We've got an order to quote for: a chain of toy and hobby shops wants a small ducted camera quadcopter under its own label, about 100,000 a year, renewed each season if returns stay low. The people who buy it have never flown before. They'll fly it indoors and in dry, calm gardens, drift into walls and curtains, and land it badly. It has to hold its place by itself when they let go of the sticks, and they must see at a glance which end is the front. The shops want buyers to mend the usual crash damage at home with one small tool, and to swap the battery with none.

Targets: 160 g ready to fly, 30 W in hover from a 3.7 V pack, and 0.22 hours in the air, so about 13 minutes. Late in the charge it should still lift one and a half times its weight. With everything fitted it must go into a carton tray 245 mm wide, 215 mm long and 55 mm deep. The camera has to turn in flight from straight ahead to straight down within 2 seconds. It must take 18 N on one corner in a bad landing, 18 N sideways on a duct and 18 N on the camera from the front. The remote with its screen exists already: 2.4 GHz for control, Wi-Fi for the picture. Charging is from any 5 V USB supply.

We're a maker of toys and small electronics with our own toolroom, plastics presses and assembly lines. Around us are the usual suppliers for sheet metal, die casting, turned parts, springs, rubber, foam and film, circuit boards, cable sets, motors, cells and screws.

The designer's answer:

## What the flight targets ask

Thirteen minutes at 30 W is 0.22 h x 30 W = 6.6 Wh. An 1,800 mAh cell holds 3.7 V x 1.8 Ah = 6.7 Wh, and only about nine tenths of that should be used. So mass and hover power decide this product. The cell weighs 34 g and four motors 28 g, which leaves under 100 g for the rest.

The loads are 18 N under one foot, on one duct from the side and on the camera from the front. Each should end in the frame without passing through a screw.

## Four ducts beside a narrow body

The rotors stand 97 mm apart lengthwise and 125 mm across. A square of 97 mm both ways would save 28 mm of width, but the 91 mm lips would then be 97 - 91 = 6 mm apart across the craft. The body would have to lie over or under the discs, in their air. At 125 mm it passes between the ducts, and only its cheeks cut into the flare of the front ones, with the camera at the nose and the battery entering at the tail.

Folding arms would pack smaller, but the tray takes the craft as it is, and hinges would add play and mass where a bad landing loads them. Nothing folds.

The propellers are 75 mm across with four blades, in a 78 mm throat. The tip gap is about 1.8 mm.

## One frame that takes the knocks

Ducts, spokes, motor seats, battery deck and the lower nose are one ABS moulding. Separate arms would each need a screwed joint at the most heavily loaded place. At 100,000 a year injection moulding is the process for all the plastic pieces. It asks for walls near 1 mm, draft, and shapes that leave the mould along one line; only the pod's rear half needs a side pin, for a screw hole. Hooks therefore have windows above or below them, through which the mould forms them.

Three spokes, 120 degrees apart, carry each motor seat. They slope down from the duct to the seat, so the foot sits right under the motor. Two walls and a bulkhead tie the front ducts to the nose, and a rib joins the rear ones.

My estimates, still to be tested: 18 N on a front foot moves it 6.5 mm at 24 MPa, and on a rear foot 7.6 mm at 40 MPa. ABS yields at about 42 MPa. The same force on a lip closes the bore by about 1.7 mm of the 1.8 mm tip gap.

## Motors on one cell

Brushed motors with gears would also turn these propellers, but brushes wear and small teeth strip in a crash. I take bought brushless 1503 outrunners, 6,500 rpm/V, with the propeller straight on the 1.5 mm shaft and two ball bearings under it.

Hover needs about 4.9 mN m at 10,700 rpm, against 6 mN m rated. At 14,100 rpm the thrust grows by (14,100/10,700)², about 1.75 times, and takes the full peak of 8.5 mN m. That needs 14,100/6,500 + 6.1 A x 0.125 ohm = 2.93 V. A cell at 3.5 V leaves 3.5 - 25 A x 0.022 ohm = 2.95 V, so nothing is spare.

## Guards and feet

Each guard covers the two ducts on one side and clips under three lugs on each lip. It is polypropylene, since the hooks must bend many times. One shape serves both sides, turned by half a turn.

The feet are translucent polycarbonate and hold a light board each: blue in front, red behind. They snap onto two hooks in the motor seat and hide the motor's screws.

## Turning the camera

A servo on the tilt axis would be the simplest drive. It is 17.5 mm long along its shaft, and a cheek is 20.6 - 13.1 = 7.5 mm thick, walls included. So the servo lies behind the pod and drives it through two 37-tooth gears of module 0.5, 18.5 mm apart, inside one cheek.

Even if all 8 g of pod and drive sat at the lens, 14.7 mm from the axis, they would need 0.008 x 9.81 x 14.7 = 1.2 mN m. The drive gives 8 mN m steadily and 15 at the peak. At 60 degrees a second the quarter turn takes 1.5 s.

An 18 N knock on the lens puts 9 N into each fork of the frame. The weakest section is the fork's horn behind the journal: 1.7 x 1.1 mm, about 0.9 mm below the push, it sees 9 x 0.9 / 0.53 mm³ = 15 MPa.

## Battery, boards and wires

The pack slides along the deck with 0.25 mm of play a side and is held by two latches with buttons in the tail. Ribs on its lid stop it from going in upside down. Four blades, two for each pole, carry the 25 A peak at 12.5 A each; they are rated at 15 A. The pack has its own fuse, protection and USB charger, and is charged out of the craft. A steady 1.3 A would be 2.6 times what a 0.5 A port gives. So the charger must start at 0.5 A, go up to 1.3 A only where the data lines show a charging supply, and take less when the 5 V sags; the one in the model is only a plain 1.3 A charger so far.

The 34 g cell is centred 14.5 mm behind the rotor centre, about 490 g mm. Pod and tilt drive, 8 g some 58 mm ahead, give about 460 g mm the other way.

One main board under the deck carries flight controller, gyroscope, barometer, radio and the four motor bridges. Slots in the belly cover air them. A downward camera in the belly lets the craft hold its place.

Motor and light leads run in a channel under one spoke of each duct. The camera's cable leaves through its hollow trunnion, so the quarter turn twists it and does not drag it. It and the video lead have loops that let the belly cover come off.

## Assembly and repair

Motors go into the frame first, then feet with lights. Pod and servo drop into their forks from above, and the upper shell closes them. The main board and belly cover follow from below, so the belly can be opened without freeing the camera. Propellers and guards come last. At home, guards and battery come off by hand, and a propeller has two socket screws. The hooks of a foot need a thin blade, which would be a second tool. So the hex key in the box must have one at its other end, 3 mm wide for windows of nearly 4 mm; this key is still to be drawn.

## Check against the brief

- **Tray:** met. 220 mm wide and 192 mm long over the guards, 48.4 mm high at the top panel.
- **Mass, 160 g:** missed. I expect about 180 g; covers that a mould can fill came out heavier than budgeted. I know no cheap cure: would the buyer accept 180 g and what the changes below add?
- **Hover power, 30 W:** missed, about 33 W at that mass.
- **Flight time, 13 minutes:** missed. 6.0 Wh / 33 W is 11 minutes. The cell must grow to at least 0.22 h x 33 W / (0.9 x 3.7 V) = 2.2 Ah, and that adds mass. Pack and roof must rise with it, for which the tray leaves 55 - 48.4 = 6.6 mm.
- **Lift:** 1.75 times the weight by calculation, down to a cell at 3.5 V; to be tested.
- **Camera travel:** met by calculation, 90 degrees in 1.5 s.
- **18 N on the camera:** 15 MPa in the forks; to be tested, also off centre, where the knock turns the gears and the servo.
- **18 N on a foot or a duct:** to be tested. The rear foot and the tip gap have thin margins. A foot's 6.5 to 7.6 mm is also more than the 4 mm or so between the blades and the guard's bars. How far the motor seat rises within its duct has to be worked out; if they meet, the spokes must be stiffer or the guard higher.
- **Holding its place:** to be tested in flight.
- **Front and rear:** told apart by the colours of the lights; to be tested in sunlight.
- **Home repair:** met for guards and battery, by hand; for propellers and feet only once the hex key with its blade is added, as the only tool. A broken duct means a new frame; would the shops exchange a craft with a broken duct?
- **Remote and charging:** both radio links and the 5 V input are there; pairing is to be tested. Charging from any USB supply is missed until the charger limits itself to what the supply gives, at the price of slower charging: with 15% lost on the way, a 0.5 A port takes about 6.7 Wh / (0.85 x 5 V x 0.5 A) = 3.2 hours, against 1.2 at 1.3 A; weaker USB ports are to be tested too.

The tray would allow propellers about 11 mm larger, which would lower hover power. They must grow towards that, and the motors must be stronger: the same thrust takes 86/75 of the torque, so the present ones would lift only 1.75 x 75/86 = 1.5 times the weight and lose in their windings most of what the propellers save. At the same mass 33 W x 75/86 is then about 29 W, but 180 g x (30/29)^(2/3) = 184 g already takes 30 W, and the changes add more than 4 g: would the buyer accept a hover above 30 W too? Larger ducts are softer and the lip has no stiffness to give away, and longer spokes would take a rear foot from 40 MPa to about 40 x 86/75 = 46 MPa, past yield. So lip and spokes must be stiffened, and the lift worked out again. Ducts and guards keep the blades off walls, but a loose curtain or a finger can still get in between the bars, and the instructions say so. Guards with closer bars and a grille under each duct must keep a child's fingers out; the gaps are to be tested and cost some thrust. None of these changes, the larger cell, the charger's limits and the hex key is in the model that follows yet; all of them hold up its release.

design.py (build123d, millimetres) builds the pieces and their assembly, and ends with product, the parts list, where each made piece names the folder of its shop programs. Its other words: bodies: what moves as one, the first standing still; joins: how the copies of a body hold; joints: a tree, each at 0 in the pose drawn; after: joints that move first; holds_by: the pair that keeps a setting, or hand, or load; stops: copies that meet at the end of a range; couples: gears, screws, belts and cables; followers: pushed along until they touch; cables: drawn only; order: each copy with the way it comes from, and how far; show: about six seconds of the product at work; comes_out: pulls right out; limbs: a latch, tab or flap that bends as part of its piece; yearly: how many are made in a year; spec: the ratings, loads, sizes and flows of such a product; drives: what moves each axis; tools: tool points with their payload; balances: it walks, flies, swims or balances. Part 1 of 3:

FILE: design.py
"""Ducted camera quadcopter. The nose points to -x, the craft's left side to -y."""
import functools
from math import acos, atan2, cos, degrees, hypot, pi, radians, sin, tan

from build123d import *


WALL, DRAFT, GAP = 1, 1, 0.1
SIDES = (-1, 1)

# Ducts, spokes and motor seats
ROTOR_X, ROTOR_Y = 48.5, 62.5
THROAT_R, LIP_R, LIP_FLAT = 39, 45.5, 0.9
DUCT_Z, FLARE_Z, LIP_Z = 15, 21.5, 28.5
LUG_ANGLES, LUG_W, LUG_Z = (151, 241, 331), 6.4, 26.2  # on the front left duct
SPOKE_ANGLE, SPOKE_W, WIRE_SPOKE_W, SPOKE_H = 50, 5, 5.8, 5
SPOKE_RUN = [(8, 4.6), (16, 8.2), (24, 11.5), (32, 13.9), (39.6, 15.1)]  # radius, underside
SEAT_R, SEAT_Z, SEAT_TOP, MOTOR_Z = 9.1, 4.5, 12.5, 11.2
SEAT_FLOOR, FOOT_BORE_R, FOOT_HOOK_R, FOOT_HOOK_Z, FOOT_HOOK_W = 1.3, 6.9, 7.4, 2.6, 3.2
WAIST_Y, WEB_END_X = 63, 52.5
ROOT_X, ROOT_FILL_X, ROOT_Z, ROOT_GAP = -64, (-56, -43), 18.6, 0.28  # the walls that tie the front ducts to the nose
RIDGE = [(18.9, 9.5, 2.5), (WAIST_Y, 2, 0.4)]  # y, half width, rise

# Body
NOSE_X, BULKHEAD_X, STEP_X, TAIL_X = -75.3, -49.8, -34, 61.7
CHEEK_IN, CHEEK_FLAT, CHEEK_OUT, CHEEK_END_X = 13.1, 17.3, 20.6, -46
SKIRT_Z, SCOOP_Z, SCOOP_ANGLE, CROWN = 20.5, 41.5, 20, 0.5
FLANK = [(-36.5, 19.1), (0, 18.8), (25, 18.1), (45, 17), (TAIL_X, 15.9), (75, 14.9)]  # x, half width
ROOF = [(-82, 37.2, 17.3), (-69, 40.5, 17.3), (-54, 43.7, 17.3), (-37, 45.6, 17.1), (-14, 46.3, 17),
        (10, 46.3, 16.6), (34, 46.1, 15.7), (56, 45.6, 14.4), (76, 44.8, 13)]  # x, height, half width of the crown
TAIL = [(61.9, 15.9, 45.4, 19), (65.5, 15.6, 45.1, 19.3), (68.5, 15.1, 44.4, 20.2), (70.3, 14.3, 42.8, 21.8), (71, 12.8, 40.6, 23.8)]  # x, half width, top, bottom
PANEL_X0, PANEL_X1, PANEL_W, PANEL_R = -35.4, 34.2, 27.4, 5.5
PANEL_Z, PANEL_EDGE_Z, PANEL_TOP = 45, 46.2, 47.8
PANEL_RIBS, RIB_X0, RIB_X1, RIB_W = (3.7, 7.1, 10.4), -32.3, 21, 1.3
PANEL_SCREWS, PANEL_SCREW_Z = [(25.2, s * 8.4) for s in SIDES], 47.2
PANEL_POST, PANEL_POST_Z = (-31, 0), 42.7
BAY_X1, BAY_Y, BAY_Z, SOLE_Z = 36, 17, 7.5, 16
BUMPS, BUMP_D, BUMP_Z = [(-41.5, s * 14.5) for s in SIDES], 9, 8
WELLS, WELL_D, WELL_Z = [(-73, s * 15.7) for s in SIDES], 2.5, 19.3  # one under the tip of each cheek
CHIN_X, CHIN_Y, CHIN_Z, WING_Y = -47.5, 9, 12, 42

# Guards, about the front left rotor
GUARD_R, GUARD_RIM_R, GUARD_RING_R, BAR_W = 47.5, 45.3, 21.3, 1.8
DOME = [(3, 39.8), (10, 39.2), (21.3, 36.8), (34, 33.4), (44, 30.8), (50, 29.9)]  # radius, top
BARS = [(-1.2, 137.5), (-6.6, 220.5), (-3.6, 320.5), (-1.7, 360)]  # where each crosses the y axis, and its direction
CROTCHES = (4.2, 4, 2.2, 5)
BRIDGE_Y, CLIP_W, HOOK = 82, 9, 0.7
KEY_W, KEY_TOP, KEY_PLAY = 0.9, 27.1, 0.15  # each hook has a key at both sides of its lug

# Propellers and 1503 motors
HUB_R, HUB_Z, HUB_WAIST_Z, HUB_TOP, SHAFT_D = 6.2, 21.2, 23.5, 28.5, 1.5
PROP_SCREW_R, PROP_SCREW_Z = 4.4, 25.4
BLADE = [(5, 2.7, -2.7, 26.6, 23.2), (9, 4.4, -4.3, 27, 22.3), (13, 5.8, -5.6, 27.3, 21.8), (17, 6.6, -6.3, 27.4, 21.7), (21, 6.9, -6.2, 27.4, 21.8), (25, 6.9, -5.8, 27.4, 22.1),
         (29, 6.6, -5.4, 27.3, 22.4), (32.5, 6, -5.1, 27, 22.7), (35.2, 4.9, -4.9, 26.6, 22.9), (37.2, 2.9, -4.7, 25.8, 23.1)]  # radius, leading and trailing y, their heights
BLADE_T = 0.85  # thick enough for the mould to fill
BELL_R, BASE_R, STATOR_R, TEETH, TUBE_R = 8.75, 6.5, 7.1, 9, 2.6
MOTOR_SCREW_R, MOTOR_LEAD_R = 4.5, 5.3  # three M1.6 on a 9 circle
PHASE_D, PINCH, PLUG_SLOT = 1.2, 0.15, (2.3, 9)  # AWG 22 leads, what the ribs in the spoke take off their width, and the way for their plug
LIGHT_R, LIGHT_PIN_R, LIGHT_Z, LIGHT_T, LIGHT_PAD = 4.75, 4, 5, 0.8, (2.3, 2.3)  # the foot's hooks pass the board while they are bent in
ROTORS = {"front left": (-1, -1, 1, 2), "front right": (-1, 1, -1, -6), "rear right": (1, 1, 1, 4), "rear left": (1, -1, -1, 34)}  # signs of x and y, hand, blade angle

# Camera pod and tilt drive
TILT_X, TILT_Z, POD_HALF, POD_Y, POD_R = -63, 27.5, 11.3, 12.4, 8
TRUNNION_D, TRUNNION_PLAY, COLLAR_D = 5, 0.2, 6
GEAR_SEAT_D, GEAR_FLAT, GEAR_NIP = 4.2, 1.65, 0.2  # each gear stands proud of its shaft, so that its screw clamps it
LENS_X, GROOVES, GROOVE_PITCH = -14.7, 8, 2.5
POD_SCREWS, POD_BOSS_X = [(y * 9, z * 6) for y in SIDES for z in SIDES], 4.5
SENSOR_X, SENSOR_HALF = -4, 6
MODULE, WHEEL_TEETH, PINION_TEETH, GEAR_Y, GEAR_W, GEAR_HUB_R = 0.5, 37, 37, 14.8, 2, 4.2
FORK_HALF, FORK_T, SERVO_FORK_Z, STAND_YS = 3.9, 1.1, 26, (-4.9, 8.8)
SERVO_X = TILT_X + MODULE * (WHEEL_TEETH + PINION_TEETH) / 2
SERVO_HALF, SERVO_Y0, SERVO_Y1, SERVO_Z0, SERVO_Z1, SERVO_BOSS_D, SPLINE_D = 3.9, -5, 12.5, 23.5, 39.5, 7, 3.4

# Battery
DECK_Z, PACK_Y, PACK_PLAY, PACK_WALL, PACK_TOP = 25.2, 13.3, 0.25, 1.1, 42.3
PACK_X0, PACK_X1, PACK_END_X, PACK_END_Y = -26, 47, 68.3, 8
CELL_X, CELL_L, CELL_W, CELL_H, CELL_TAPE = -16.5, 62, 23, 13.5, 0.5
PACK_BOARD_X, PACK_BOARD_Y, PACK_BOARD_H, CELL_PAD = -20, 11.9, 14.6, (9.3, 38.3)
TAB_W, TAB_T, TAB_Z, INSULATOR_T = 4, 0.2, 36.8, 0.5
KEY_RIB_Y, KEY_RIB_H, LEAD_IN, LAMP_Y = 11.4, 1.2, 1, -8.3
BLADE_Z, BLADE_YS, CONNECTOR_Y, PLUG_X, PLUG_PIN_X, PLUG_TOP = 29.1, (-6, -2, 2, 6), 8.5, -32.2, -29.8, 32
LATCH_Z0, LATCH_Z1, LATCH_X0, LATCH_X1, LATCH_PROUD = 30, 38, 62.6, 66.3, 0.7
LATCH_T, LATCH_TRAVEL, CATCH_X, CATCH_PLAY, BARB = 1.75, 1.5, 60.3, 0.35, 0.95

# Boards and fastenings
BOARD_X0, BOARD_X1, BOARD_Y, BOARD_Z, BOARD_T = PLUG_X, 47, 20, 20, 0.8
BOARD_SCREWS = [(x, s * y) for x, y in ((-28.5, 12), (0, 9), (42.5, 12)) for s in SIDES]  # the middle pair holds the gyroscope still
MOTOR_SOCKET_X, MOTOR_SOCKET_Y, MOTOR_PITCH, SOCKET_H = 13.5, 15.3, 2, 2
LIGHT_SOCKET_X, LIGHT_SOCKET_Y, LIGHT_PITCH, LIGHT_SOCKET_H = 4, 16.6, 1, 2.9
SERVO_SOCKET_X, VIDEO_SOCKET_X, CAMERA_SOCKET_Y = -18, 19, -7
ANTENNA_PAD, BAROMETER = (45, 0), (-23.3, 10.6)
BUTTON_X, BUTTON_D, BUTTON_PLAY, SWITCH_TRAVEL, SWITCH_H = 29, 8, 0.5, 0.25, 1.9
BUTTON_GUIDE, BUTTON_FLANGE, STEM_D = 5, 1, 3.2
BUTTON_TRAVEL = BUTTON_PLAY + SWITCH_TRAVEL
KEEPER, KEEPER_Z = (BUTTON_X, 7.1), BAY_Z + BUTTON_GUIDE + BUTTON_FLANGE + BUTTON_TRAVEL + 0.3  # a washer head keeps the button in the cover
PAD_SIZE, PAD_T, PAD_SQUEEZE = 6, 3.5, 0.3
VIDEO_X0, VIDEO_X1, VIDEO_Y, VIDEO_Z, VIDEO_SCREWS = -17, 5, 12, 12.7, [(-14.5, 9.5), (2.5, -9.5)]
FLOW_X, FLOW_HALF = -27, 4
SHELL_SCREWS, DRIVER_D = [(x, s * 15.8) for x in (-24, 27) for s in SIDES], 3.8
BELLY_SCREWS, BELLY_BOSS_Z = [(0, -26), (0, 26), (55.5, 0)], 18.8
DOWELS, DOWEL_D, DOWEL_TOP = [(3, s * 16) for s in SIDES], 3.2, 31.2  # they centre the upper shell
NOSE_SCREW, NOSE_POST_Z = (-37.5, 0), 30
BOSS_D, PILOT_D, CLEAR_D, HEAD_D = 3.6, 1.35, 1.9, 3.6  # for 1.7 thread-forming screws
ROOF_RIB_Z = PACK_TOP + PACK_PLAY
TUNNEL_Y = PACK_Y + PACK_PLAY
FLOOR_Z = DECK_Z - WALL
BAY_FLOOR = BAY_Z + WALL


# ---------------------------------------------------------------- shapes that several features share

def lean(height, angle=DRAFT):
    return height * tan(radians(angle))


def polar(r, angle):
    return r * cos(radians(angle)), r * sin(radians(angle))


def prism(points, z0, z1, taper=0, radius=0):
    """An outline at z0, carried to z1 and narrowing by taper."""
    with BuildPart() as part:
        with BuildSketch(Plane.XY.offset(z0)) as outline:
            area = sum(a[0] * b[1] - b[0] * a[1] for a, b in zip(points, [*points[1:], points[0]]))
            Polygon(*(points if area > 0 else points[::-1]), align=None)
            if radius:
                fillet(outline.vertices(), radius)
        extrude(amount=z1 - z0, taper=taper)
    return part.part


def block(x0, x1, y0, y1, z0, z1, taper=0, radius=0):
    """A rectangle at z0, carried to z1 and narrowing by taper."""
    if not taper:
        return prism([(x0, y0), (x1, y0), (x1, y1), (x0, y1)], z0, z1, 0, radius)
    less = lean(abs(z1 - z0), taper)
    with BuildPart() as part:
        for z, inset in ((z0, 0), (z1, less)):
            with BuildSketch(Plane.XY.offset(z)) as outline:
                with Locations(((x0 + x1) / 2, (y0 + y1) / 2)):
                    Rectangle(abs(x1 - x0) - 2 * inset, abs(y1 - y0) - 2 * inset)
                if radius:
                    fillet(outline.vertices(), radius - inset)
        loft(ruled=True)
    return part.part


def turned(points, arc=360):
    """A profile of (radius, z) turned about z."""
    with BuildPart() as part:
        with BuildSketch(Plane.XZ):
            Polygon(*points, align=None)
        revolve(axis=Axis.Z, revolution_arc=arc)
    return part.part


def post(d, z0, z1, taper=0, at=(0, 0)):
    """A round of diameter d at z0, carried to z1 and narrowing by taper."""
    return Pos(*at) * turned([(0, z0), (d / 2, z0), (d / 2 - lean(abs(z1 - z0), taper), z1), (0, z1)])


def pilot(z0, z1, at=(0, 0)):
    """A screw's pilot hole with its lead-in at z0."""
    way = 1 if z1 > z0 else -1
    return Pos(*at) * turned([(0, z0), (PILOT_D / 2 + 0.3, z0), (PILOT_D / 2, z0 + 0.3 * way), (PILOT_D / 2, z1), (0, z1)])


def both(half):
    """An outline that is symmetric about the x axis, from its half at +y."""
    return [*half, *[(x, -y) for x, y in reversed(half)]]


def flank(x):
    """The body's half width at the level of the lips."""
    (x0, y0), (x1, y1) = next(pair for pair in zip(FLANK, FLANK[1:]) if x <= pair[1][0])
    return y0 + (y1 - y0) * (x - x0) / (x1 - x0)


def four(shape):
    """A shape of the front left quarter, and its three mirror images."""
    rear = shape.mirror(Plane.YZ)
    return [shape, rear, shape.mirror(Plane.XZ), rear.mirror(Plane.XZ)]


ALONG_X, ALONG_Y = Rot(0, 90, 0), Rot(-90, 0, 0)  # these lay z along +x or +y
FRONT_LEFT = Pos(-ROTOR_X, -ROTOR_Y)


# ---------------------------------------------------------------- the skin of the body

def plan_body(inset=0.0, draft=DRAFT):
    """The flanks with the swell of the cheeks."""
    with BuildPart() as part:
        for z in (10, 52):
            less = inset + lean(z - LIP_Z, draft)
            run = [(x, y - less) for x, y in FLANK]
            with BuildSketch(Plane.XY.offset(z)):
                with BuildLine():
                    Line((-80, CHEEK_OUT - less), (CHEEK_END_X, CHEEK_OUT - less))
                    Spline((CHEEK_END_X, CHEEK_OUT - less), run[0], tangents=((1, 0), (1, -0.01)), tangent_scalars=(0.6, 0.6))
                    Spline(*run, tangents=((1, -0.01), (1, -0.08)))
                    mirror(about=Plane.XZ)
                    Line((-80, CHEEK_OUT - less), (-80, less - CHEEK_OUT))
                    Line(run[-1], (run[-1][0], -run[-1][1]))
                make_face()
        loft(ruled=True)
    return part.part


def roof_body(inset=0.0):
    """The crowned top with its long chamfers."""
    with BuildPart() as part:
        for x, top, half in ROOF:
            y, z = half - 0.45 * inset, top - inset
            with BuildSketch(Plane.YZ.offset(x)) as section:
                with BuildLine():
                    ThreePointArc((-y, z - CROWN), (0, z), (y, z - CROWN))
                    Polyline((y, z - CROWN), (y + 6, z - CROWN - 6.6), (y + 6, 8), (-y - 6, 8), (-y - 6, z - CROWN - 6.6), (-y, z - CROWN))
                make_face()
                fillet(section.vertices().sort_by(Axis.Y)[-2:], 2 - inset)
        loft()
    return part.part


def nose_body(inset=0.0):
    """The side view of the nose and the sole, drawn in at both sides for the chamfer of the cheeks."""
    stations = [(CHEEK_FLAT, NOSE_X, 7, 33.3, 4.5), (21, -70, 3.5, 32.6, 2)]  # y, front, upper radius, its height, lower radius
    with BuildPart() as part:
        for y, front, upper, high, lower in [*[(-s[0], *s[1:]) for s in reversed(stations)], *stations]:
            x, upper, lower, y = front + inset, upper - inset, lower - inset, y - 0.5 * inset * (1 if y > 0 else -1)
            brow = (x + lean(high - SKIRT_Z), high)
            crest = (brow[0] + upper * (1 - cos(radians(60))), high + upper * sin(radians(60)))
            with BuildSketch(Plane.XZ.offset(-y)):
                with BuildLine():
                    RadiusArc((x + lower, SKIRT_Z - lower), (x, SKIRT_Z), lower)
                    Line((x, SKIRT_Z), brow)
                    RadiusArc(brow, crest, upper)
                    Polyline(crest, (crest[0] + 40, crest[1] + lean(40, 30)), (80, 62), (80, SKIRT_Z - lower), (x + lower, SKIRT_Z - lower))
                make_face()
        loft(ruled=True)
    return part.part


def scoop_body(inset=0.0):
    """The ramp behind the camera bay."""
    foot = Plane((BULKHEAD_X - 2, 0, SCOOP_Z - lean(2, SCOOP_ANGLE) - 1.1 * inset), (0, 1, 0), (1, 0, 0))
    half = CHEEK_IN + 0.3 + inset
    with BuildPart() as part:
        with BuildSketch(foot) as section:
            with BuildLine():
                ThreePointArc((-half, 0.3), (0, 0), (half, 0.3))
                Polyline((half, 0.3), (half + 1, 8), (-half - 1, 8), (-half, 0.3))
            make_face()
            fillet(section.vertices().sort_by(Axis.Y)[:2], 0.6 + inset)
        extrude(amount=20, dir=(cos(radians(SCOOP_ANGLE)), 0, sin(radians(SCOOP_ANGLE))))
    return part.part


def camera_bay(inset=0.0, top=50, taper=-0.5):
    """The gap between the cheeks; it opens away from the seam under the shell."""
    return block(-90, BULKHEAD_X + inset, -CHEEK_IN - inset, CHEEK_IN + inset, SKIRT_Z, top, taper, 1 + inset)


def panel_bed(inset=0.0):
    edge = 0.15 + inset
    return block(PANEL_X0 - edge, PANEL_X1 + edge, -PANEL_W / 2 - edge, PANEL_W / 2 + edge, PANEL_Z - inset, 50, -2, PANEL_R + edge)


@functools.cache
def hull(inset=0.0):
    """The whole body as one solid; with inset, the room inside it."""
    with BuildPart() as part:
        add(plan_body(inset))
        add(roof_body(inset), mode=Mode.INTERSECT)
        add(nose_body(inset), mode=Mode.INTERSECT)
    return part.part


@functools.cache
def upper_hull(inset=0.0):
    with BuildPart() as part:
        add(hull(inset))
        split(bisect_by=Plane.XY.offset(SKIRT_Z))
        add([camera_bay(inset), scoop_body(inset), panel_bed(inset)], mode=Mode.SUBTRACT)
    return part.part


def under_shell(rise=0.0):
    """All that lies under the shell's stepped lower edge."""
    with BuildPart() as part:
        with BuildSketch(Plane.XZ):
            Polygon((-120, -20), (120, -20), (120, LIP_Z + rise), (STEP_X - rise, LIP_Z + rise), (STEP_X - 0.3 - rise, SKIRT_Z + rise), (-120, SKIRT_Z + rise), align=None)
        extrude(amount=60, both=True)
    return part.part


def seat_slot(x, d, flare):
    """A seat for a journal of diameter d at the height of the tilt axis, open downward."""
    r = (d + TRUNNION_PLAY) / 2
    with BuildPart() as part:
        with BuildSketch(Plane.XZ):
            with BuildLine():
                ThreePointArc((x - r, TILT_Z), (x, TILT_Z + r), (x + r, TILT_Z))
                Polyline((x + r, TILT_Z), (x + r + flare, SKIRT_Z - 1), (x - r - flare, SKIRT_Z - 1), (x - r, TILT_Z))
            make_face()
        extrude(amount=CHEEK_IN + WALL + 1, both=True)
    return part.part


def trunnion_slot():
    """The upper half of each trunnion's seat, and under it the room for the frame's fork."""
    half = FORK_HALF + GAP
    with BuildPart() as part:
        with BuildSketch(Plane.XZ):
            Polygon((TILT_X - half - 0.4, SKIRT_Z - 1), (TILT_X + half + 0.4, SKIRT_Z - 1), (TILT_X + half, TILT_Z), (TILT_X - half, TILT_Z), align=None)
            with Locations((TILT_X, TILT_Z)):
                Circle((TRUNNION_D + TRUNNION_PLAY) / 2)
        extrude(amount=CHEEK_IN + WALL + 1, both=True)
    return part.part


def rail(side):
    """One of the two over the pack, with a ramp at the mouth."""
    with BuildPart() as part:
        add(block(PACK_X0 + 2, TAIL_X - 0.5, side * 4, side * 4.9, ROOF_RIB_Z, 47, -0.5))
        split(bisect_by=Plane((TAIL_X - 4.2, 0, ROOF_RIB_Z), z_dir=(-sin(radians(25)), 0, cos(radians(25)))))
    return part.part


@functools.cache
def make_upper_shell():
    s1 = SERVO_X + SERVO_HALF + GAP
    with BuildPart() as inner:
        add([post(BOSS_D, LIP_Z, 47, -0.7, at) for at in SHELL_SCREWS])
        add([block(x - 1.2, x + 1.2, y, y * 1.25, LIP_Z, 47, -0.7) for x, y in SHELL_SCREWS])
        add(post(BOSS_D, NOSE_POST_Z, 47, -0.7, NOSE_SCREW))
        add([post(BOSS_D + 0.4, ROOF_RIB_Z, 47, -1, at) for at in PANEL_SCREWS])
        add(post(BOSS_D + 2.6, PANEL_POST_Z - WALL, 47, -1, PANEL_POST))
        for side in SIDES:
            add(rail(side))
            add(block(CATCH_X + 0.08, 64, side * (TUNNEL_Y + 0.08), side * 18, LIP_Z, 47, -0.55))  # catches for the latches
        add([block(-50, s1 + 1, y, y + 1, SERVO_Z1 + GAP, 47, -0.5) for y in (-2, 8)])  # servo cradle
        add(block(-50, s1 + 1, SERVO_Y0 - 1.1, SERVO_Y0 - 0.2, TILT_Z + 5, 47, -0.5))
        add(block(-50, s1 + 1.3, SERVO_Y1 + 0.3, SERVO_Y1 + 1.3, SERVO_FORK_Z + 0.2, 47, -0.5) - seat_slot(SERVO_X, SERVO_BOSS_D, 0.2))  # seats the servo's boss and so keeps the gears in mesh
        add([block(s1 + GAP, s1 + 1, y0, y1, TILT_Z + 5, 47, -0.5) for y0, y1 in ((SERVO_Y0 - 1.1, -3), (6, SERVO_Y1 + 1.1))])
    with BuildPart() as room:
        add(upper_hull(WALL))
        add(inner.part, mode=Mode.SUBTRACT)
    with BuildPart() as shell:
        add(upper_hull())
        add(room.part, mode=Mode.SUBTRACT)
        add([under_shell(), trunnion_slot()], mode=Mode.SUBTRACT)
        split(bisect_by=Plane((TAIL_X, 0, LIP_Z), z_dir=(cos(radians(0.6)), 0, sin(radians(0.6)))), keep=Keep.BOTTOM)
        add([post(BOSS_D, PANEL_Z, PANEL_SCREW_Z - 1, 1, at) for at in PANEL_SCREWS])
        add([pilot(PANEL_SCREW_Z - 1, ROOF_RIB_Z, at) for at in PANEL_SCREWS], mode=Mode.SUBTRACT)
        add([post(BOSS_D + 0.4, PANEL_POST_Z, PANEL_Z, -1, PANEL_POST), post(CLEAR_D, PANEL_POST_Z - WALL, PANEL_Z, 0, PANEL_POST)], mode=Mode.SUBTRACT)
        add([pilot(LIP_Z, LIP_Z + 7, at) for at in SHELL_SCREWS], mode=Mode.SUBTRACT)
        add(pilot(NOSE_POST_Z, NOSE_POST_Z + 7, NOSE_SCREW), mode=Mode.SUBTRACT)
        add([block(-24, 21, y0, y1, PANEL_Z - 1.5, PANEL_Z + 0.5, 0, 1.5) for y0, y1 in ((-11.5, -5.4), (-3.5, 3.5), (5.4, 11.5))], mode=Mode.SUBTRACT)  # lightening
    return shell.part


def panel_body(inset=0.0, bottom=PANEL_Z):
    rows = [(bottom, 0, 0, 0, PANEL_R), (PANEL_EDGE_Z - inset / 2, 0.05, 0.05, 0.05, PANEL_R), (PANEL_TOP - inset, 2.2, 5.2, 1.3, 3.6)]  # z; drawn in at front, rear and sides; radius
    with BuildPart() as part:
        for z, front, rear, side, radius in rows:
            x0, x1 = PANEL_X0 + front + inset, PANEL_X1 - rear - inset
            with BuildSketch(Plane.XY.offset(z)):
                with Locations(((x0 + x1) / 2, 0)):
                    RectangleRounded(x1 - x0, PANEL_W - 2 * (side + inset), radius - inset)
        loft(ruled=True)
    return part.part


def make_top_panel():
    with BuildPart() as panel:
        add(panel_body())
        add(panel_body(WALL, PANEL_Z - 1), mode=Mode.SUBTRACT)
        with BuildSketch(Plane.XY.offset(PANEL_TOP)):
            for y in PANEL_RIBS:
                start = RIB_X0 + (0.8 if y == PANEL_RIBS[-1] else 0)
                with Locations(*[((start + RIB_X1) / 2, side * y) for side in SIDES]):
                    SlotOverall(RIB_X1 - start, RIB_W)
            with Locations(*PANEL_SCREWS):
                Circle(2.7)
        extrude(amount=0.6)
        fillet(panel.edges().group_by(Axis.Z)[-1], 0.45)
        add([post(5.2, PANEL_SCREW_Z - 1, PANEL_TOP - 0.5, -1, at) for at in PANEL_SCREWS])
        add([post(3.3, PANEL_SCREW_Z, 50, 0, at) for at in PANEL_SCREWS], mode=Mode.SUBTRACT)
        add([post(CLEAR_D, PANEL_Z, 50, 0, at) for at in PANEL_SCREWS], mode=Mode.SUBTRACT)
        add(post(BOSS_D, PANEL_POST_Z, PANEL_TOP - 0.5, -1, PANEL_POST))  # screwed from inside
        add(pilot(PANEL_POST_Z, PANEL_TOP - WALL, PANEL_POST), mode=Mode.SUBTRACT)
    return panel.part


# ---------------------------------------------------------------- duct frame

def drum(outward, over=0.0):
    """A flared duct as a full solid: outward 0 gives the bore, WALL the outside."""
    foot, waist = (THROAT_R + outward, DUCT_Z - over), (THROAT_R + outward + lean(FLARE_Z - DUCT_Z), FLARE_Z)
    share = outward / WALL
    brim = (LIP_R - LIP_FLAT * (1 - share) - 0.3 * share, LIP_Z - 1.1 * share)
    with BuildPart() as part:
        with BuildSketch(Plane.XZ):
            with BuildLine():
                Line(foot, waist)
                TangentArc(waist, brim, tangent=(lean(1), 1))
                if outward == WALL:
                    ThreePointArc(brim, (LIP_R, LIP_Z - 0.55), (brim[0], LIP_Z))
                    Polyline((brim[0], LIP_Z), (0, LIP_Z), (0, foot[1]), foot)
                else:
                    Polyline(brim, (brim[0], LIP_Z + 5), (0, LIP_Z + 5), (0, foot[1]), foot)
            make_face()
        revolve(axis=Axis.Z)
    return part.part


def spoke(width, inset=0.0, reach=0.0):
    """An arched spoke along +x with a roof-shaped top; with inset, the channel under it."""
    (r0, z0), (r1, z1) = SPOKE_RUN[0], SPOKE_RUN[-1]
    run = [(r0 - reach, z0 - 0.5 * reach), *SPOKE_RUN[1:-1], (r1 + reach, z1 + 0.1 * reach)]
    half, drop = width / 2 - inset, 1.5 if inset else 0
    with BuildPart() as part:
        for r, z in run:
            top, foot = z + SPOKE_H - 1.15 * inset, half + (lean(drop, 2) if inset else 0)
            eave = (half - lean(SPOKE_H - 1.2, 2), top - 1.1 + 0.65 * inset)
            with BuildSketch(Plane.YZ.offset(r)):
                Polygon((foot, z - drop), eave, (0.8, top), (-0.8, top), (-eave[0], eave[1]), (-foot, z - drop), align=None)
        loft()
    return part.part


def across_seat(profile, width, z0, z1, taper):
    """Two opposite pieces of a ring, square to the wire spoke."""
    with BuildPart() as part:
        add(turned(profile))
        add(block(-width / 2, width / 2, -SEAT_R - 1, SEAT_R + 1, z0, z1, taper), mode=Mode.INTERSECT)
    return part.part


def hook_windows():
    """The room over the barbs of a foot's hooks, through which the mould forms them."""
    r, top = FOOT_BORE_R - GAP, MOTOR_Z + 0.5
    return across_seat([(r, FOOT_HOOK_Z), (r + 0.9, FOOT_HOOK_Z), (r + 1, top), (r - 0.1, top)], FOOT_HOOK_W + 0.6, FOOT_HOOK_Z - 1, top + 1, -1)


def foot_windows():
    """The barbs catch in these, and a small screwdriver frees them from below."""
    r, top = FOOT_HOOK_R + 0.15, FOOT_HOOK_Z + 0.2
    return across_seat([(r - 1.4, -1), (r + 0.05, -1), (r, top), (r - 1.35, top)], FOOT_HOOK_W + 0.8, -2, top + 1, 1)


@functools.cache
def spider():
    """Motor seat and spokes, with the wire spoke along +x."""
    bore, floor = SEAT_R - WALL, MOTOR_Z - SEAT_FLOOR
    with BuildPart() as part:
        add(post(2 * SEAT_R, SEAT_Z, SEAT_TOP, DRAFT))
        add(spoke(WIRE_SPOKE_W))
        with PolarLocations(0, 2, 120, 240):
            add(spoke(SPOKE_W))
            add(spoke(SPOKE_W, 1, -1.4), mode=Mode.SUBTRACT)
        add(turned([(0, SEAT_Z), (bore + 0.3, SEAT_Z), (bore, SEAT_Z + 0.3), (bore, SEAT_Z + 2.6), (bore - 0.1, floor), (0, floor)]), mode=Mode.SUBTRACT)
        add(post(2 * bore - 0.2, MOTOR_Z, SEAT_TOP, -DRAFT), mode=Mode.SUBTRACT)
        with Locations((0, 0, MOTOR_Z)):
            Hole(2.1)
            with PolarLocations(MOTOR_SCREW_R, 3, 60):
                Hole(0.9)
        add(block(MOTOR_LEAD_R - 1, bore - 0.4, -1.9, 1.9, floor, MOTOR_Z, 0, 0.5), mode=Mode.SUBTRACT)
        add(Pos(MOTOR_LEAD_R, 0) * block(-PLUG_SLOT[0] / 2, PLUG_SLOT[0] / 2, -PLUG_SLOT[1] / 2, PLUG_SLOT[1] / 2, floor, MOTOR_Z, 0, 0.4), mode=Mode.SUBTRACT)  # the motor's plug passes
        add([post(1.5, LIGHT_Z + LIGHT_T + 0.2, floor, -DRAFT, polar(LIGHT_PIN_R, angle)) for angle in (120, 240)])  # pins over the light board
        back, tip = FOOT_BORE_R - 1.2, FOOT_HOOK_Z - 1.2  # hooks for the foot
        add(across_seat([(back - 0.12, floor), (back, tip), (FOOT_BORE_R - 0.3, tip), (FOOT_HOOK_R, FOOT_HOOK_Z - 0.3), (FOOT_HOOK_R, floor)], FOOT_HOOK_W, floor + 1, 0, 1))
        add(hook_windows(), mode=Mode.SUBTRACT)
    return part.part


def ridge(drop=0.0, short=0.0):
    """The crease over the left web."""
    (y0, half0, rise0), (y1, half1, rise1) = RIDGE
    with BuildPart() as part:
        for share in (short / (y1 - y0), 1 - short / (y1 - y0)):
            y, half, rise = y0 + (y1 - y0) * share, half0 + (half1 - half0) * share, rise0 + (rise1 - rise0) * share
            z = LIP_Z - drop
            with BuildSketch(Plane.XZ.offset(y)):
                Polygon((-half, z - 0.3), (half, z - 0.3), (half, z), (0.6, z + rise), (-0.6, z + rise), (-half, z), align=None)
        loft(ruled=True)
    return part.part


def centre_outline(inset=0.0):
    """Webs, waist walls and tail in plan; the ducts are cut out of it."""
    return both([(STEP_X + GAP + inset, WAIST_Y - inset), (WEB_END_X - inset, WAIST_Y - inset),
                 (WEB_END_X - inset, flank(WEB_END_X) - inset), (TAIL_X - inset, flank(TAIL_X) - inset)])


def wire_channel(inset=1.0):
    return FRONT_LEFT * Rot(0, 0, SPOKE_ANGLE) * spoke(WIRE_SPOKE_W, inset, 1.5)


def pinch_ribs():
    """Two pairs grip the motor's leads in the channel, and these keep the light's wires above them.."""
    half = (3 * PHASE_D - PINCH) / 2 - 0.08
    with BuildPart() as part:
        add([block(r - 0.5, r + 0.5, side * half, side * 2.45, z + 3.6, z + 0.6, 2.5) for r, z in SPOKE_RUN[1:4:2] for side in SIDES])
    return FRONT_LEFT * Rot(0, 0, SPOKE_ANGLE) * part.part


@functools.cache
def nose_tub(inset=0.0):
    """The lower part of the nose with its two bumps; with inset, the room inside it."""
    with BuildPart() as bump:
        add(post(BUMP_D - 2 * inset, SOLE_Z + 2.2 + inset / 2, BUMP_Z + inset, 2))
        fillet(bump.edges().group_by(Axis.Z)[0], 2 - inset)
    with BuildPart() as part:
        add(hull(inset))
        add(block(-90, STEP_X + 0.5, -30, 30, 10, SKIRT_Z), mode=Mode.INTERSECT)
        add(camera_bay(inset, 10, -1), mode=Mode.SUBTRACT)
        add([Pos(*at) * bump.part for at in BUMPS])
    return part.part


def tilt_cradle():
    """Forks for the trunnions and the servo's boss, and two stands under the servo. The upper shell closes them all.."""
    floor, front, rear = SOLE_Z + WALL / 2, SERVO_X - SERVO_HALF, SERVO_X + SERVO_HALF + GAP
    with BuildPart() as part:
        for side in SIDES:
            add(block(TILT_X - FORK_HALF, TILT_X + FORK_HALF, side * CHEEK_IN, side * (CHEEK_IN + FORK_T), SKIRT_Z, TILT_Z - GAP, 0.55))
            add(block(TILT_X - FORK_HALF, TILT_X + FORK_HALF, side * (CHEEK_IN + WALL / 2), side * (CHEEK_IN + FORK_T), floor, SKIRT_Z))
        r = (TRUNNION_D + TRUNNION_PLAY) / 2
        with BuildSketch(Plane.XZ):
            with Locations((TILT_X, TILT_Z)):
                Circle(r)
                Polygon((0.1 - r, -0.7), (r - 0.1, -0.7), (r + 0.3, 0), (-r - 0.3, 0), align=None)
        extrude(amount=16, both=True, mode=Mode.SUBTRACT)
        y0, y1 = SERVO_Y1 + 0.2, SERVO_Y1 + 1.4
        add(block(front - 0.3, rear + 0.7, y0, y1, floor, SERVO_FORK_Z, 0.55))
        add(block(BUMPS[1][0] - 3.6, rear + 0.7 + lean(8, 0.55), y0 - lean(8, 0.55), y1 + lean(8, 0.55), floor - 8, floor, 0.55) & nose_tub(WALL / 2))
        add(Pos(SERVO_X, 0, TILT_Z) * ALONG_Y * post(SERVO_BOSS_D + TRUNNION_PLAY, y0 - 1, y1 + 1), mode=Mode.SUBTRACT)
        for y in STAND_YS:
            add(block(front - 0.1, rear + 1.2, y, y + 1.1, floor, SERVO_Z0 + 3.5, 0.55))
            add(block(front - 2, rear, y - 1, y + 2, SERVO_Z0, SERVO_Z0 + 4, -2), mode=Mode.SUBTRACT)
        add([block(BULKHEAD_X + 0.7, front + 1, y + 0.1, y + 1, floor, SKIRT_Z - 0.2, 0.55) for y in (*STAND_YS, y0)])
    return part.part


def duct_roots():
    """A wall along each cheek, from the tub up into the lip, filled out to the duct where that comes close."""
    with BuildPart() as part:
        add(plan_body(-ROOT_GAP - WALL, -0.5))
        add(block(ROOT_X, STEP_X + 0.6, 18.3, 30, LIP_Z - 0.7, ROOT_Z, 0.55), mode=Mode.INTERSECT)
        add(block(*ROOT_FILL_X, CHEEK_OUT, ROTOR_Y - THROAT_R, LIP_Z - 1.5, ROOT_Z, 0.55))
        mirror(about=Plane.XZ)
    return part.part


def bulkhead():
    """It joins the two front ducts, the tub and the deck."""
    front = STEP_X + GAP
    with BuildPart() as part:
        with BuildSketch(Plane.XZ):
            Polygon((front - 0.2, SOLE_Z), (front + 0.9, SOLE_Z), (front + 0.9, LIP_Z), (front - 0.02, LIP_Z), align=None)
        extrude(amount=flank(front) + 0.8, both=True)
    return part.part


def cable_hatch():
    """In the tub's floor: the plugs of servo and camera drop through it, and the belly's post comes up."""
    with BuildPart() as part:
        add(block(NOSE_SCREW[0] - 2, STEP_X - 0.3, 1.5 - CHIN_Y, CHIN_Y - 1.5, SOLE_Z, SOLE_Z + WALL, 0, 1))
        add(post(HEAD_D + 3.2, SOLE_Z, SOLE_Z + WALL, 0, NOSE_SCREW) & block(-50, NOSE_SCREW[0], -5, 5, 0, 30))
    return part.part


@functools.cache
def make_duct_frame():
    front, under = STEP_X + GAP, LIP_Z - WALL
    with BuildPart() as pocket:
        add(prism(centre_outline(WALL + lean(LIP_Z - DUCT_Z + 1) - 0.1), DUCT_Z - 1, under, 0.5))
        add([ridge(WALL, WALL), ridge(WALL, WALL).mirror(Plane.XZ)])
        add(block(front - 3, TAIL_X + 3, -TUNNEL_Y - WALL, TUNNEL_Y + WALL, FLOOR_Z, under, -DRAFT), mode=Mode.SUBTRACT)
        add(block(WEB_END_X - 6, TAIL_X + 3, -15.6, 15.6, FLOOR_Z, under, -DRAFT), mode=Mode.SUBTRACT)
        add(block(WEB_END_X - 1.25, WEB_END_X - 0.35, -20, 20, SOLE_Z + 0.3, under, -0.5), mode=Mode.SUBTRACT)  # a rib joins the rear ducts
    with BuildPart() as duct:
        add(drum(WALL))
        with PolarLocations(0, len(LUG_ANGLES), LUG_ANGLES[0], 270):
            add(block(THROAT_R + 0.6, LIP_R - 0.1, -LUG_W / 2, LUG_W / 2, LUG_Z, LIP_Z - 0.6))
    with BuildPart() as frame:
        add(prism(centre_outline(), LIP_Z, DUCT_Z, DRAFT))
        add([ridge(), ridge().mirror(Plane.XZ)])
        add(pocket.part, mode=Mode.SUBTRACT)
        add([*four(FRONT_LEFT * duct.part), duct_roots()])
        add(four(FRONT_LEFT * drum(0, 1)), mode=Mode.SUBTRACT)
        add(four(FRONT_LEFT * Rot(0, 0, SPOKE_ANGLE) * spider()))
        add(four(wire_channel()), mode=Mode.SUBTRACT)
        add(four(pinch_ribs()))
        add(plan_body(-ROOT_GAP, -0.5) & block(-90, front + 0.4, -30, 30, SKIRT_Z, 40), mode=Mode.SUBTRACT)
        add(nose_tub())
        add(nose_tub(WALL), mode=Mode.SUBTRACT)
        add([post(WELL_D + 2 * WALL, SOLE_Z, WELL_Z + WALL, DRAFT, at) & nose_tub(WALL / 2) for at in WELLS])
        add([post(WELL_D, SOLE_Z, WELL_Z, DRAFT, at) for at in WELLS], mode=Mode.SUBTRACT)
        # tilt cradle, battery tunnel, plug pocket and bosses
        add(block(front - 1, front + 2, -CHEEK_FLAT - 0.5, CHEEK_FLAT + 0.5, DUCT_Z - 1, SOLE_Z), mode=Mode.SUBTRACT)
        add([bulkhead(), tilt_cradle()])
        add(cable_hatch(), mode=Mode.SUBTRACT)
        add(block(front - 3, TAIL_X + 3, -TUNNEL_Y, TUNNEL_Y, DECK_Z, LIP_Z + 1, -DRAFT), mode=Mode.SUBTRACT)
        with BuildSketch(Plane.XZ):  # lead-in at the mouth
            Polygon((TAIL_X - LEAD_IN, DECK_Z), (TAIL_X + LEAD_IN, DECK_Z - 1.2 * LEAD_IN), (TAIL_X + LEAD_IN, DECK_Z), align=None)
        extrude(amount=TUNNEL_Y, both=True, mode=Mode.SUBTRACT)
        add(block(front + 0.15, PACK_X0 + GAP, -CONNECTOR_Y - 1.2, CONNECTOR_Y + 1.2, DECK_Z, PLUG_TOP - 1, 0.5))
        add(block(PLUG_X - GAP, PACK_X0 - 1.5 + GAP, -CONNECTOR_Y - GAP, CONNECTOR_Y + GAP, FLOOR_Z, PLUG_TOP, -0.5), mode=Mode.SUBTRACT)  # the plug comes up with the board
        add(block(PLUG_X + 1, PACK_BOARD_X - 0.9, -CONNECTOR_Y + 1.5, CONNECTOR_Y - 1.5, FLOOR_Z, PLUG_TOP, -0.5), mode=Mode.SUBTRACT)
        add(block(PACK_X0 - 0.3, PACK_X0 + 1, -CONNECTOR_Y - 0.15, CONNECTOR_Y + 0.15, DECK_Z, PLUG_TOP, -0.5), mode=Mode.SUBTRACT)  # leaves two stops for the pack
        add([block(x - 3, x + 3, s * (flank(x + 3) - WALL - 1.2), s * (flank(x + 3) - WALL - GAP), LIP_Z, LIP_Z + 1.2, 5) for x in (-14, 38) for s in SIDES])
        add(block(BUTTON_X + 5.5, WEB_END_X - 3, -9, 9, FLOOR_Z, DECK_Z, 0, 3), mode=Mode.SUBTRACT)  # ahead of this the deck is shut, and screens the cell from the bridges
        add(post(2.4, BOARD_Z + BOARD_T + GAP, FLOOR_Z, -DRAFT, (BUTTON_X + 3, 0)))  # backs the board behind the power switch
        add([block(WEB_END_X + 1, 58.5, side * 4, side * 10, FLOOR_Z, DECK_Z, 0, 2) for side in SIDES], mode=Mode.SUBTRACT)
        add([post(DOWEL_D, LIP_Z, DOWEL_TOP, 4, at) for at in DOWELS])
        add([post(BOSS_D + 0.4, FLOOR_Z, under, -DRAFT, at) for at in SHELL_SCREWS])
        add([post(CLEAR_D, FLOOR_Z, LIP_Z, 0, at) for at in SHELL_SCREWS], mode=Mode.SUBTRACT)
        add([post(BOSS_D, BOARD_Z + BOARD_T, FLOOR_Z, -DRAFT, at) for at in BOARD_SCREWS])
        add([pilot(BOARD_Z + BOARD_T, DECK_Z, at) for at in BOARD_SCREWS], mode=Mode.SUBTRACT)
        add([post(BOSS_D, BELLY_BOSS_Z, LIP_Z + 1.4 if y else FLOOR_Z, -0.5, (x, y)) for x, y in BELLY_SCREWS])
        add([pilot(BELLY_BOSS_Z, BELLY_BOSS_Z + (8 if y else 5.6), (x, y)) for x, y in BELLY_SCREWS], mode=Mode.SUBTRACT)
    return frame.part


def make_foot():
    spigot, bore, top = SEAT_R - WALL - GAP, FOOT_BORE_R + 0.04, SEAT_Z + 2.3
    with BuildPart() as foot:
        with BuildSketch(Plane.XZ) as profile:
            Polygon((0, 0), (8.6, 0), (SEAT_R, SEAT_Z), (spigot, SEAT_Z), (spigot, top - 0.3), (spigot - 0.2, top), (bore, top), (bore - 0.07, 1.1), (0, 1.1), align=None)
            fillet(profile.vertices().group_by(Axis.Y)[0].sort_by(Axis.X)[-1], 1)
            fillet(profile.vertices().filter_by_position(Axis.Y, 1.05, 1.15).filter_by_position(Axis.X, 1, bore), 0.6)
        revolve(axis=Axis.Z)
        with PolarLocations(0, 3, 60):  # ledges for the light board
            add(block(LIGHT_R - 0.8, bore + 0.3, -0.6, 0.6, 1, LIGHT_Z, 0.6))
            add(block(LIGHT_R + GAP, bore + 0.3, -0.55, 0.55, LIGHT_Z, LIGHT_Z + LIGHT_T + 0.3, 1))
        add(foot_windows(), mode=Mode.SUBTRACT)
        add(block(bore - 1, SEAT_R + 1, -2, 2, LIGHT_Z + 0.4, top + 1), mode=Mode.SUBTRACT)  # way for the wires
    return foot.part


# ---------------------------------------------------------------- belly

def belly_hollows(inset=0.0):
    """Equipment bay and chin."""
    shapes = []
    for x0, x1, half, z, radius in ((STEP_X, BAY_X1, BAY_Y, BAY_Z, 3), (CHIN_X, STEP_X + 5, CHIN_Y, CHIN_Z, 2.5)):
        top = SOLE_Z + 2 if inset else SOLE_Z
        more = lean(top - DUCT_Z, 6) - inset
        with BuildPart() as tray:
            add(block(x0 - more, x1 + more, -half - more, half + more, top, z + inset, 6, radius + more + 0.5))
            fillet(tray.edges().group_by(Axis.Z)[0], 1.6 - inset)
        shapes.append(tray.part)
    return shapes

@functools.cache
def make_belly_cover():
    top, floor = SOLE_Z, BAY_FLOOR
    with BuildPart() as belly:
        with BuildSketch(Plane.XY.offset(DUCT_Z)) as wings:
            Polygon(*centre_outline(WALL + 0.4)[::-1], align=None)
            Rectangle(4 * TAIL_X, 2 * WING_Y, mode=Mode.INTERSECT)
            with Locations(*[(x * ROTOR_X, y * ROTOR_Y) for x in SIDES for y in SIDES]):
                Circle(THROAT_R + WALL + 0.2, mode=Mode.SUBTRACT)
        extrude(amount=top - DUCT_Z)
        add(belly_hollows())
        add(belly_hollows(WALL), mode=Mode.SUBTRACT)
        add(post(HEAD_D + 2.4, CHIN_Z + 0.5, NOSE_POST_Z, 0.8, NOSE_SCREW))
        add(post(HEAD_D + 0.4, CHIN_Z - 1, NOSE_POST_Z - WALL, 0.8, NOSE_SCREW), mode=Mode.SUBTRACT)
        add([post(HEAD_D + 2.5, top, BELLY_BOSS_Z, DRAFT, at) for at in BELLY_SCREWS])
        add([post(HEAD_D, DUCT_Z, BELLY_BOSS_Z - WALL, DRAFT, at) for at in BELLY_SCREWS], mode=Mode.SUBTRACT)
        add([post(CLEAR_D, DUCT_Z, 40, 0, at) for at in [*BELLY_SCREWS, NOSE_SCREW]], mode=Mode.SUBTRACT)
        add([post(BOSS_D, floor, VIDEO_Z, DRAFT, at) for at in VIDEO_SCREWS])
        add([pilot(VIDEO_Z, floor - 0.1, at) for at in VIDEO_SCREWS], mode=Mode.SUBTRACT)
        half = FLOW_HALF + GAP
        add(block(FLOW_X - half - 1.3, FLOW_X + half + 1.3, -half - 1.3, half + 1.3, floor, floor + 2.5, DRAFT))
        add(block(FLOW_X - half, FLOW_X + half, -half, half, floor, floor + 3), mode=Mode.SUBTRACT)
        add(post(7, BAY_Z, floor, 35, (FLOW_X, 0)), mode=Mode.SUBTRACT)
        add(post(BUTTON_D + 2.6, floor, BAY_Z + BUTTON_GUIDE, DRAFT, (BUTTON_X, 0)))
        add(post(BOSS_D, floor, KEEPER_Z, 0.5, KEEPER))
        add(block(BUTTON_X - 1.2, BUTTON_X + 1.2, BUTTON_D / 2, KEEPER[1], floor, BAY_Z + BUTTON_GUIDE, DRAFT))
        add(pilot(KEEPER_Z, floor + 0.5, KEEPER), mode=Mode.SUBTRACT)
        add(post(BUTTON_D + 0.3, BAY_Z, BAY_Z + BUTTON_GUIDE, -0.55, (BUTTON_X, 0)), mode=Mode.SUBTRACT)
        with BuildSketch(Plane.XY.offset(BAY_Z)):  # vents
            with Locations((-6, 0)):
                with GridLocations(0, 2.8, 1, 5):
                    SlotOverall(22, 1.3)
            with Locations((-6, 0)):
                with GridLocations(0, 28, 1, 2):
                    SlotOverall(40, 1.3)
            with Locations((14.5, 0)):
                with GridLocations(0, 2.8, 1, 9):
                    SlotOverall(14, 1.3)
        extrude(amount=WALL, mode=Mode.SUBTRACT)
        with BuildSketch(Plane.XY.offset(DUCT_Z)):  # air rises through these past each bridge, and leaves at the open ends of the wings
            with Locations((44, 0)):
                with GridLocations(0, 2.8, 1, 9):
                    SlotOverall(12, 1.3)
            with Locations(*[(x * MOTOR_SOCKET_X, y * (BOARD_Y + 3)) for x in SIDES for y in SIDES]):
                with GridLocations(0, 2.8, 1, 3):
                    SlotOverall(14, 1.3)
        extrude(amount=WALL, mode=Mode.SUBTRACT)
    return belly.part


def make_power_button():
    r, flange, top = BUTTON_D / 2, BAY_Z + BUTTON_GUIDE, BOARD_Z - SWITCH_H - BUTTON_PLAY
    with BuildPart() as button:
        with BuildSketch(Plane.XZ):
            Polygon((0, BAY_Z), (r - 0.45, BAY_Z), (r - 0.05, BAY_Z + 0.4), (r, flange), (r + 1, flange), (r + 1, flange + BUTTON_FLANGE), (r - 0.95, flange + BUTTON_FLANGE),
                    (r - 1.05, BAY_FLOOR), (STEM_D / 2 + 0.1, BAY_FLOOR), (STEM_D / 2, top), (0, top), align=None)
        revolve(axis=Axis.Z)
    return button.part


# ---------------------------------------------------------------- guards

def dome(thickness, lift=0.0):
    """The surface that the bars follow, with that thickness under it."""
    crest = [(r, z + lift) for r, z in DOME]
    with BuildPart() as part:
        with BuildSketch(Plane.XZ):
            with BuildLine():
                Spline(*crest, tangents=((1, 0), (1, -0.1)))
                Spline(*[(r, z - thickness) for r, z in crest], tangents=((1, 0), (1, -0.1)))
                (r0, z0), (r1, z1) = crest[0], crest[-1]
                Polyline((r0, z0), (0, z0), (0, z0 - thickness), (r0, z0 - thickness))
                Line((r1, z1), (r1, z1 - thickness))
            make_face()
        revolve(axis=Axis.Z)
    return part.part


def opening(first, second, radius):
    """The wedge between two neighbouring bars."""
    (y0, a0), (y1, a1) = first, second
    d0, d1 = Vector(*polar(1, a0)), Vector(*polar(1, a1))
    p0, p1 = Vector(0, y0) + Vector(*polar(BAR_W / 2, a0 + 90)), Vector(0, y1) + Vector(*polar(BAR_W / 2, a1 - 90))
    apex = p0 + d0 * ((p1 - p0).cross(d1).Z / d0.cross(d1).Z)
    with BuildSketch() as wedge:
        Polygon(apex, apex + d0 * 70, apex + (d0 + d1).normalized() * 110, apex + d1 * 70, align=None)
        fillet(wedge.vertices().sort_by_distance(apex)[0], radius)
    return wedge.sketch


def clip_window():
    """The room over a hook, through which the mould forms it."""
    x0, x1 = LIP_R - HOOK - 1, LIP_R + GAP
    with BuildPart() as part:
        for z, more in ((LUG_Z - GAP, 0), (LIP_Z + 1, 0.05), (LIP_Z + 4, 1)):
            with BuildSketch(Plane.XY.offset(z)):
                with Locations(((x0 + x1) / 2, 0)):
                    Rectangle(x1 - x0 + 2 * more, CLIP_W + 1.2 + 2 * more)
        loft(ruled=True)
    return part.part


@functools.cache
def make_guard():
    """The left guard, about the middle of its waist."""
    with BuildSketch() as plan:
        Circle(GUARD_R)
        add(opening(BARS[3], BARS[0], CROTCHES[3]), mode=Mode.SUBTRACT)
        fillet(plan.vertices().sort_by(Axis.Y)[-1], 0.8)
        for k in range(3):
            with BuildSketch(mode=Mode.SUBTRACT) as hole:
                add(opening(BARS[k], BARS[k + 1], CROTCHES[k]))
                Circle(GUARD_RIM_R, mode=Mode.INTERSECT)
                fillet([v for v in hole.vertices() if abs(hypot(v.X, v.Y) - GUARD_RIM_R) < 0.01], 2.5)
        with BuildSketch():
            Circle(GUARD_RING_R + BAR_W / 2)
            Circle(GUARD_RING_R - BAR_W / 2, mode=Mode.SUBTRACT)
        fillet([v for v in plan.vertices() if abs(abs(hypot(v.X, v.Y) - GUARD_RING_R) - BAR_W / 2) < 0.01], 0.6)
    inner, outer, key = LIP_R + GAP, GUARD_R - 0.3, LUG_W / 2 + KEY_PLAY
    with BuildPart() as clip:
        with BuildSketch(Plane.XZ):
            Polygon((inner, LIP_Z + 0.8), (inner, LUG_Z - GAP), (inner - HOOK - 0.2, LUG_Z - GAP), (inner - HOOK - 0.2, LUG_Z - 0.5),
                    (inner + 0.1, LUG_Z - 1.4), (outer - 0.4, LUG_Z - 1.4), (outer, LIP_Z + 0.8), align=None)
        extrude(amount=CLIP_W / 2, both=True)
        add(block(40, 52, -CLIP_W / 2, CLIP_W / 2, LIP_Z + 1, LUG_Z - 2, 4), mode=Mode.INTERSECT)
    with BuildPart() as half:
        extrude(Pos(0, 0, LIP_Z) * plan.sketch, amount=15)
        add(dome(1.8), mode=Mode.INTERSECT)
        crown = Shell(half.faces().filter_by(lambda f: f.normal_at().Z > 0.5))
        fillet([e for e in crown.edges() if sum(e in f.edges() for f in crown.faces()) == 1], 0.5)
        with BuildSketch(Plane.XY.offset(LIP_Z)):  # the rim's land on the duct lip
            add(plan.sketch)
            Circle(LIP_R - LIP_FLAT, mode=Mode.SUBTRACT)
        extrude(amount=0.7)
        with PolarLocations(0, len(LUG_ANGLES), LUG_ANGLES[0], 270):
            add(clip.part)
            add(clip_window(), mode=Mode.SUBTRACT)
            add([block(inner - HOOK - 0.2, inner + 0.4, side * key, side * (key + KEY_W), LUG_Z - GAP, KEY_TOP, 2) for side in SIDES])  # so the guard cannot slide off its hooks
    end = ROTOR_Y - BRIDGE_Y
    with BuildPart() as guard:
        with BuildSketch(Plane.XZ.offset(-BARS[3][0] - BAR_W / 2)):  # arched bridge at the waist
            with BuildLine():
                ThreePointArc((-9, LIP_Z + 0.9), (0, LIP_Z + 2.3), (9, LIP_Z + 0.9))
                Polyline((9, LIP_Z + 0.9), (9, LIP_Z), (-9, LIP_Z), (-9, LIP_Z + 0.9))
            make_face()
        extrude(amount=BRIDGE_Y - ROTOR_Y + BARS[3][0] + BAR_W / 2 + 3)
        add([post(2 * GUARD_R - 2, LIP_Z, 40, 0, (side * ROTOR_X, 0)) for side in SIDES], mode=Mode.SUBTRACT)
        add(block(-6.2, 6.2, end, end - 12, LIP_Z, 40, 0, 3.5), mode=Mode.SUBTRACT)
        add(Pos(-ROTOR_X, 0) * half.part)
        add((Pos(-ROTOR_X, 0) * half.part).mirror(Plane.YZ))
    return guard.part


# ---------------------------------------------------------------- rotors

def camber(row, share):
    """A point (y, z) of a blade's middle line: share 0 at the trailing, 1 at the leading edge."""
    _, y1, y0, z1, z0 = row
    return Vector(y0 + (y1 - y0) * share, z0 + (z1 - z0) * share + 0.2 * (y1 - y0) * share * (1 - share))


def blade_section(row):
    """Cambered, with rounded edges, the leading one the blunter."""
    def skin(share, side):
        way = (camber(row, share + 0.01) - camber(row, share - 0.01)).normalized()
        return camber(row, share) + Vector(-way.Y, way.X) * side * BLADE_T / 2

    chord = (camber(row, 1) - camber(row, 0)).length
    rear, front = 0.9 / chord, 1 - 0.6 / chord
    with BuildSketch() as section:
        with BuildLine():
            for side in SIDES:
                Spline(skin(rear, side), skin(0.5, side), skin(front, side))
            for share, edge in ((rear, 0), (front, 1)):
                Spline(skin(share, -1), camber(row, edge), skin(share, 1))
        make_face()
    return section.sketch


def blade():
    with BuildPart() as part:
        for row in BLADE:
            with BuildSketch(Plane.YZ.offset(row[0])):
                add(blade_section(row))
        loft()
    return part.part


@functools.cache
def make_propeller_ccw():
    with BuildPart() as propeller:
        add([post(2 * HUB_R + 0.1, HUB_WAIST_Z, z, 0.6) for z in (HUB_Z, HUB_TOP)])
        fillet(propeller.edges().group_by(Axis.Z)[-1], 0.3)
        with PolarLocations(0, 4):
            add(blade())
        add(turned([(0, HUB_Z), (SHAFT_D / 2 + 0.3, HUB_Z), (SHAFT_D / 2 + 0.02, HUB_Z + 0.3), (SHAFT_D / 2 + 0.02, HUB_TOP), (0, HUB_TOP)]), mode=Mode.SUBTRACT)
        with PolarLocations(PROP_SCREW_R, 2, 45):
            add(block(-1.65, 5, -1.65, 1.65, PROP_SCREW_Z, HUB_TOP, -DRAFT, 1.5), mode=Mode.SUBTRACT)  # the pockets for the heads are open at the rim
            add(post(1.8, PROP_SCREW_Z, HUB_Z, -0.6), mode=Mode.SUBTRACT)
        with PolarLocations(0, 2, 135):  # cored from below
            add(block(2, 4.5, -2.2, 2.2, HUB_Z, HUB_TOP - 1.4, DRAFT, 1.1), mode=Mode.SUBTRACT)
    return propeller.part


def make_propeller_cw():
    with BuildPart() as propeller:
        add(make_propeller_ccw())
        mirror(about=Plane.XZ, mode=Mode.REPLACE)
    return propeller.part


def make_motor_base():
    """Motor pieces stand on the mounting face. The inside is."""
    with BuildPart() as base:
        add(turned([(2, 0), (BASE_R - 0.3, 0), (BASE_R, 0.3), (BASE_R, 1.8), (TUBE_R, 1.8), (TUBE_R, 7.6), (2, 7.6), (2, 5.6), (1.6, 5.6), (1.6, 2), (2, 2)]))
        with Locations((0, 0, 1.8)):
            with PolarLocations(MOTOR_SCREW_R, 3, 60):
                Hole(0.8)
        add(block(MOTOR_LEAD_R - 0.9, BASE_R + 1, -1.9, 1.9, 0, 1.8), mode=Mode.SUBTRACT)
    return base.part


def make_motor_stator():
    with BuildPart() as stator:
        with BuildSketch(Plane.XY.offset(3.4)):
            Circle(STATOR_R)
            Circle(STATOR_R - 0.6, mode=Mode.SUBTRACT)
            with PolarLocations(STATOR_R, TEETH, 180 / TEETH):
                Rectangle(2, 1.1, mode=Mode.SUBTRACT)
            with PolarLocations((STATOR_R + TUBE_R) / 2 - 0.2, TEETH):
                Rectangle(STATOR_R - TUBE_R - 0.4, 1.1)
            Circle(TUBE_R + 0.8)
            Circle(TUBE_R, mode=Mode.SUBTRACT)
        extrude(amount=3)
    return stator.part


def make_motor_winding():
    with BuildPart() as coil:
        with BuildSketch(Plane.YZ.offset(TUBE_R + 1)):
            with Locations((0, 4.9)):
                RectangleRounded(2.4, 5, 1.1)
                Rectangle(1.1, 3, mode=Mode.SUBTRACT)
        extrude(amount=2.7)
    with BuildPart() as winding:
        with PolarLocations(0, TEETH):
            add(coil.part)
        add(turned([(4, 2.2), (5.8, 2.2), (5.8, 2.8), (4, 2.8)]))
    return winding.part


def make_motor_bearing():
    """681X, 1.5 x 4 x 2."""
    with BuildPart() as bearing:
        add(turned([(SHAFT_D / 2, 0), (1.1, 0), (1.1, 0.15), (1.7, 0.15), (1.7, 0), (2, 0), (2, 2), (1.7, 2), (1.7, 1.85), (1.1, 1.85), (1.1, 2), (SHAFT_D / 2, 2)]))
    return bearing.part


def make_motor_bell():
    top = HUB_Z - MOTOR_Z
    with BuildPart() as bell:
        add(turned([(SHAFT_D / 2, 7.65), (1.1, 7.65), (1.8, top - 1.8), (BELL_R - 1.2, top - 1.8), (BELL_R - 0.5, top - 2.4), (BELL_R - 0.5, 1.7), (BELL_R, 1.7),
                    (BELL_R, top - 1.1), (BELL_R - 1.1, top), (SHAFT_D / 2, top)]))
        with BuildSketch(Plane.XY.offset(top - 3)) as windows:
            Circle(BELL_R - 1)
            Circle(5.4, mode=Mode.SUBTRACT)
            with PolarLocations(0, 2, 45, 180):
                Rectangle(20, 3.4, mode=Mode.SUBTRACT)
            fillet(windows.vertices(), 0.8)
        extrude(amount=3, mode=Mode.SUBTRACT)
        with Locations((0, 0, top)):
            with PolarLocations(PROP_SCREW_R, 4, 45):
                Hole(0.8)
    return bell.part


def make_motor_magnets():
    """Twelve poles."""
    with BuildPart() as magnets:
        with BuildSketch(Plane.XY.offset(3)):
            Circle(BELL_R - 0.5)
            Circle(STATOR_R + 0.25, mode=Mode.SUBTRACT)
            with PolarLocations(STATOR_R + 0.25, 12):
                Rectangle(1.3, 0.7, mode=Mode.SUBTRACT)
        extrude(amount=3.8)
    return magnets.part


def make_motor_shaft():
    """With its retaining clip."""
    r, top = SHAFT_D / 2 - 0.01, HUB_TOP - MOTOR_Z - 0.3
    with BuildPart() as shaft:
        add(turned([(0, -0.9), (r, -0.9), (r, -0.4), (1.4, -0.4), (1.4, -0.05), (r, -0.05), (r, 7.65), (SHAFT_D / 2, 7.65), (SHAFT_D / 2, top - 0.3), (r - 0.3, top), (0, top)]))
    return shaft.part
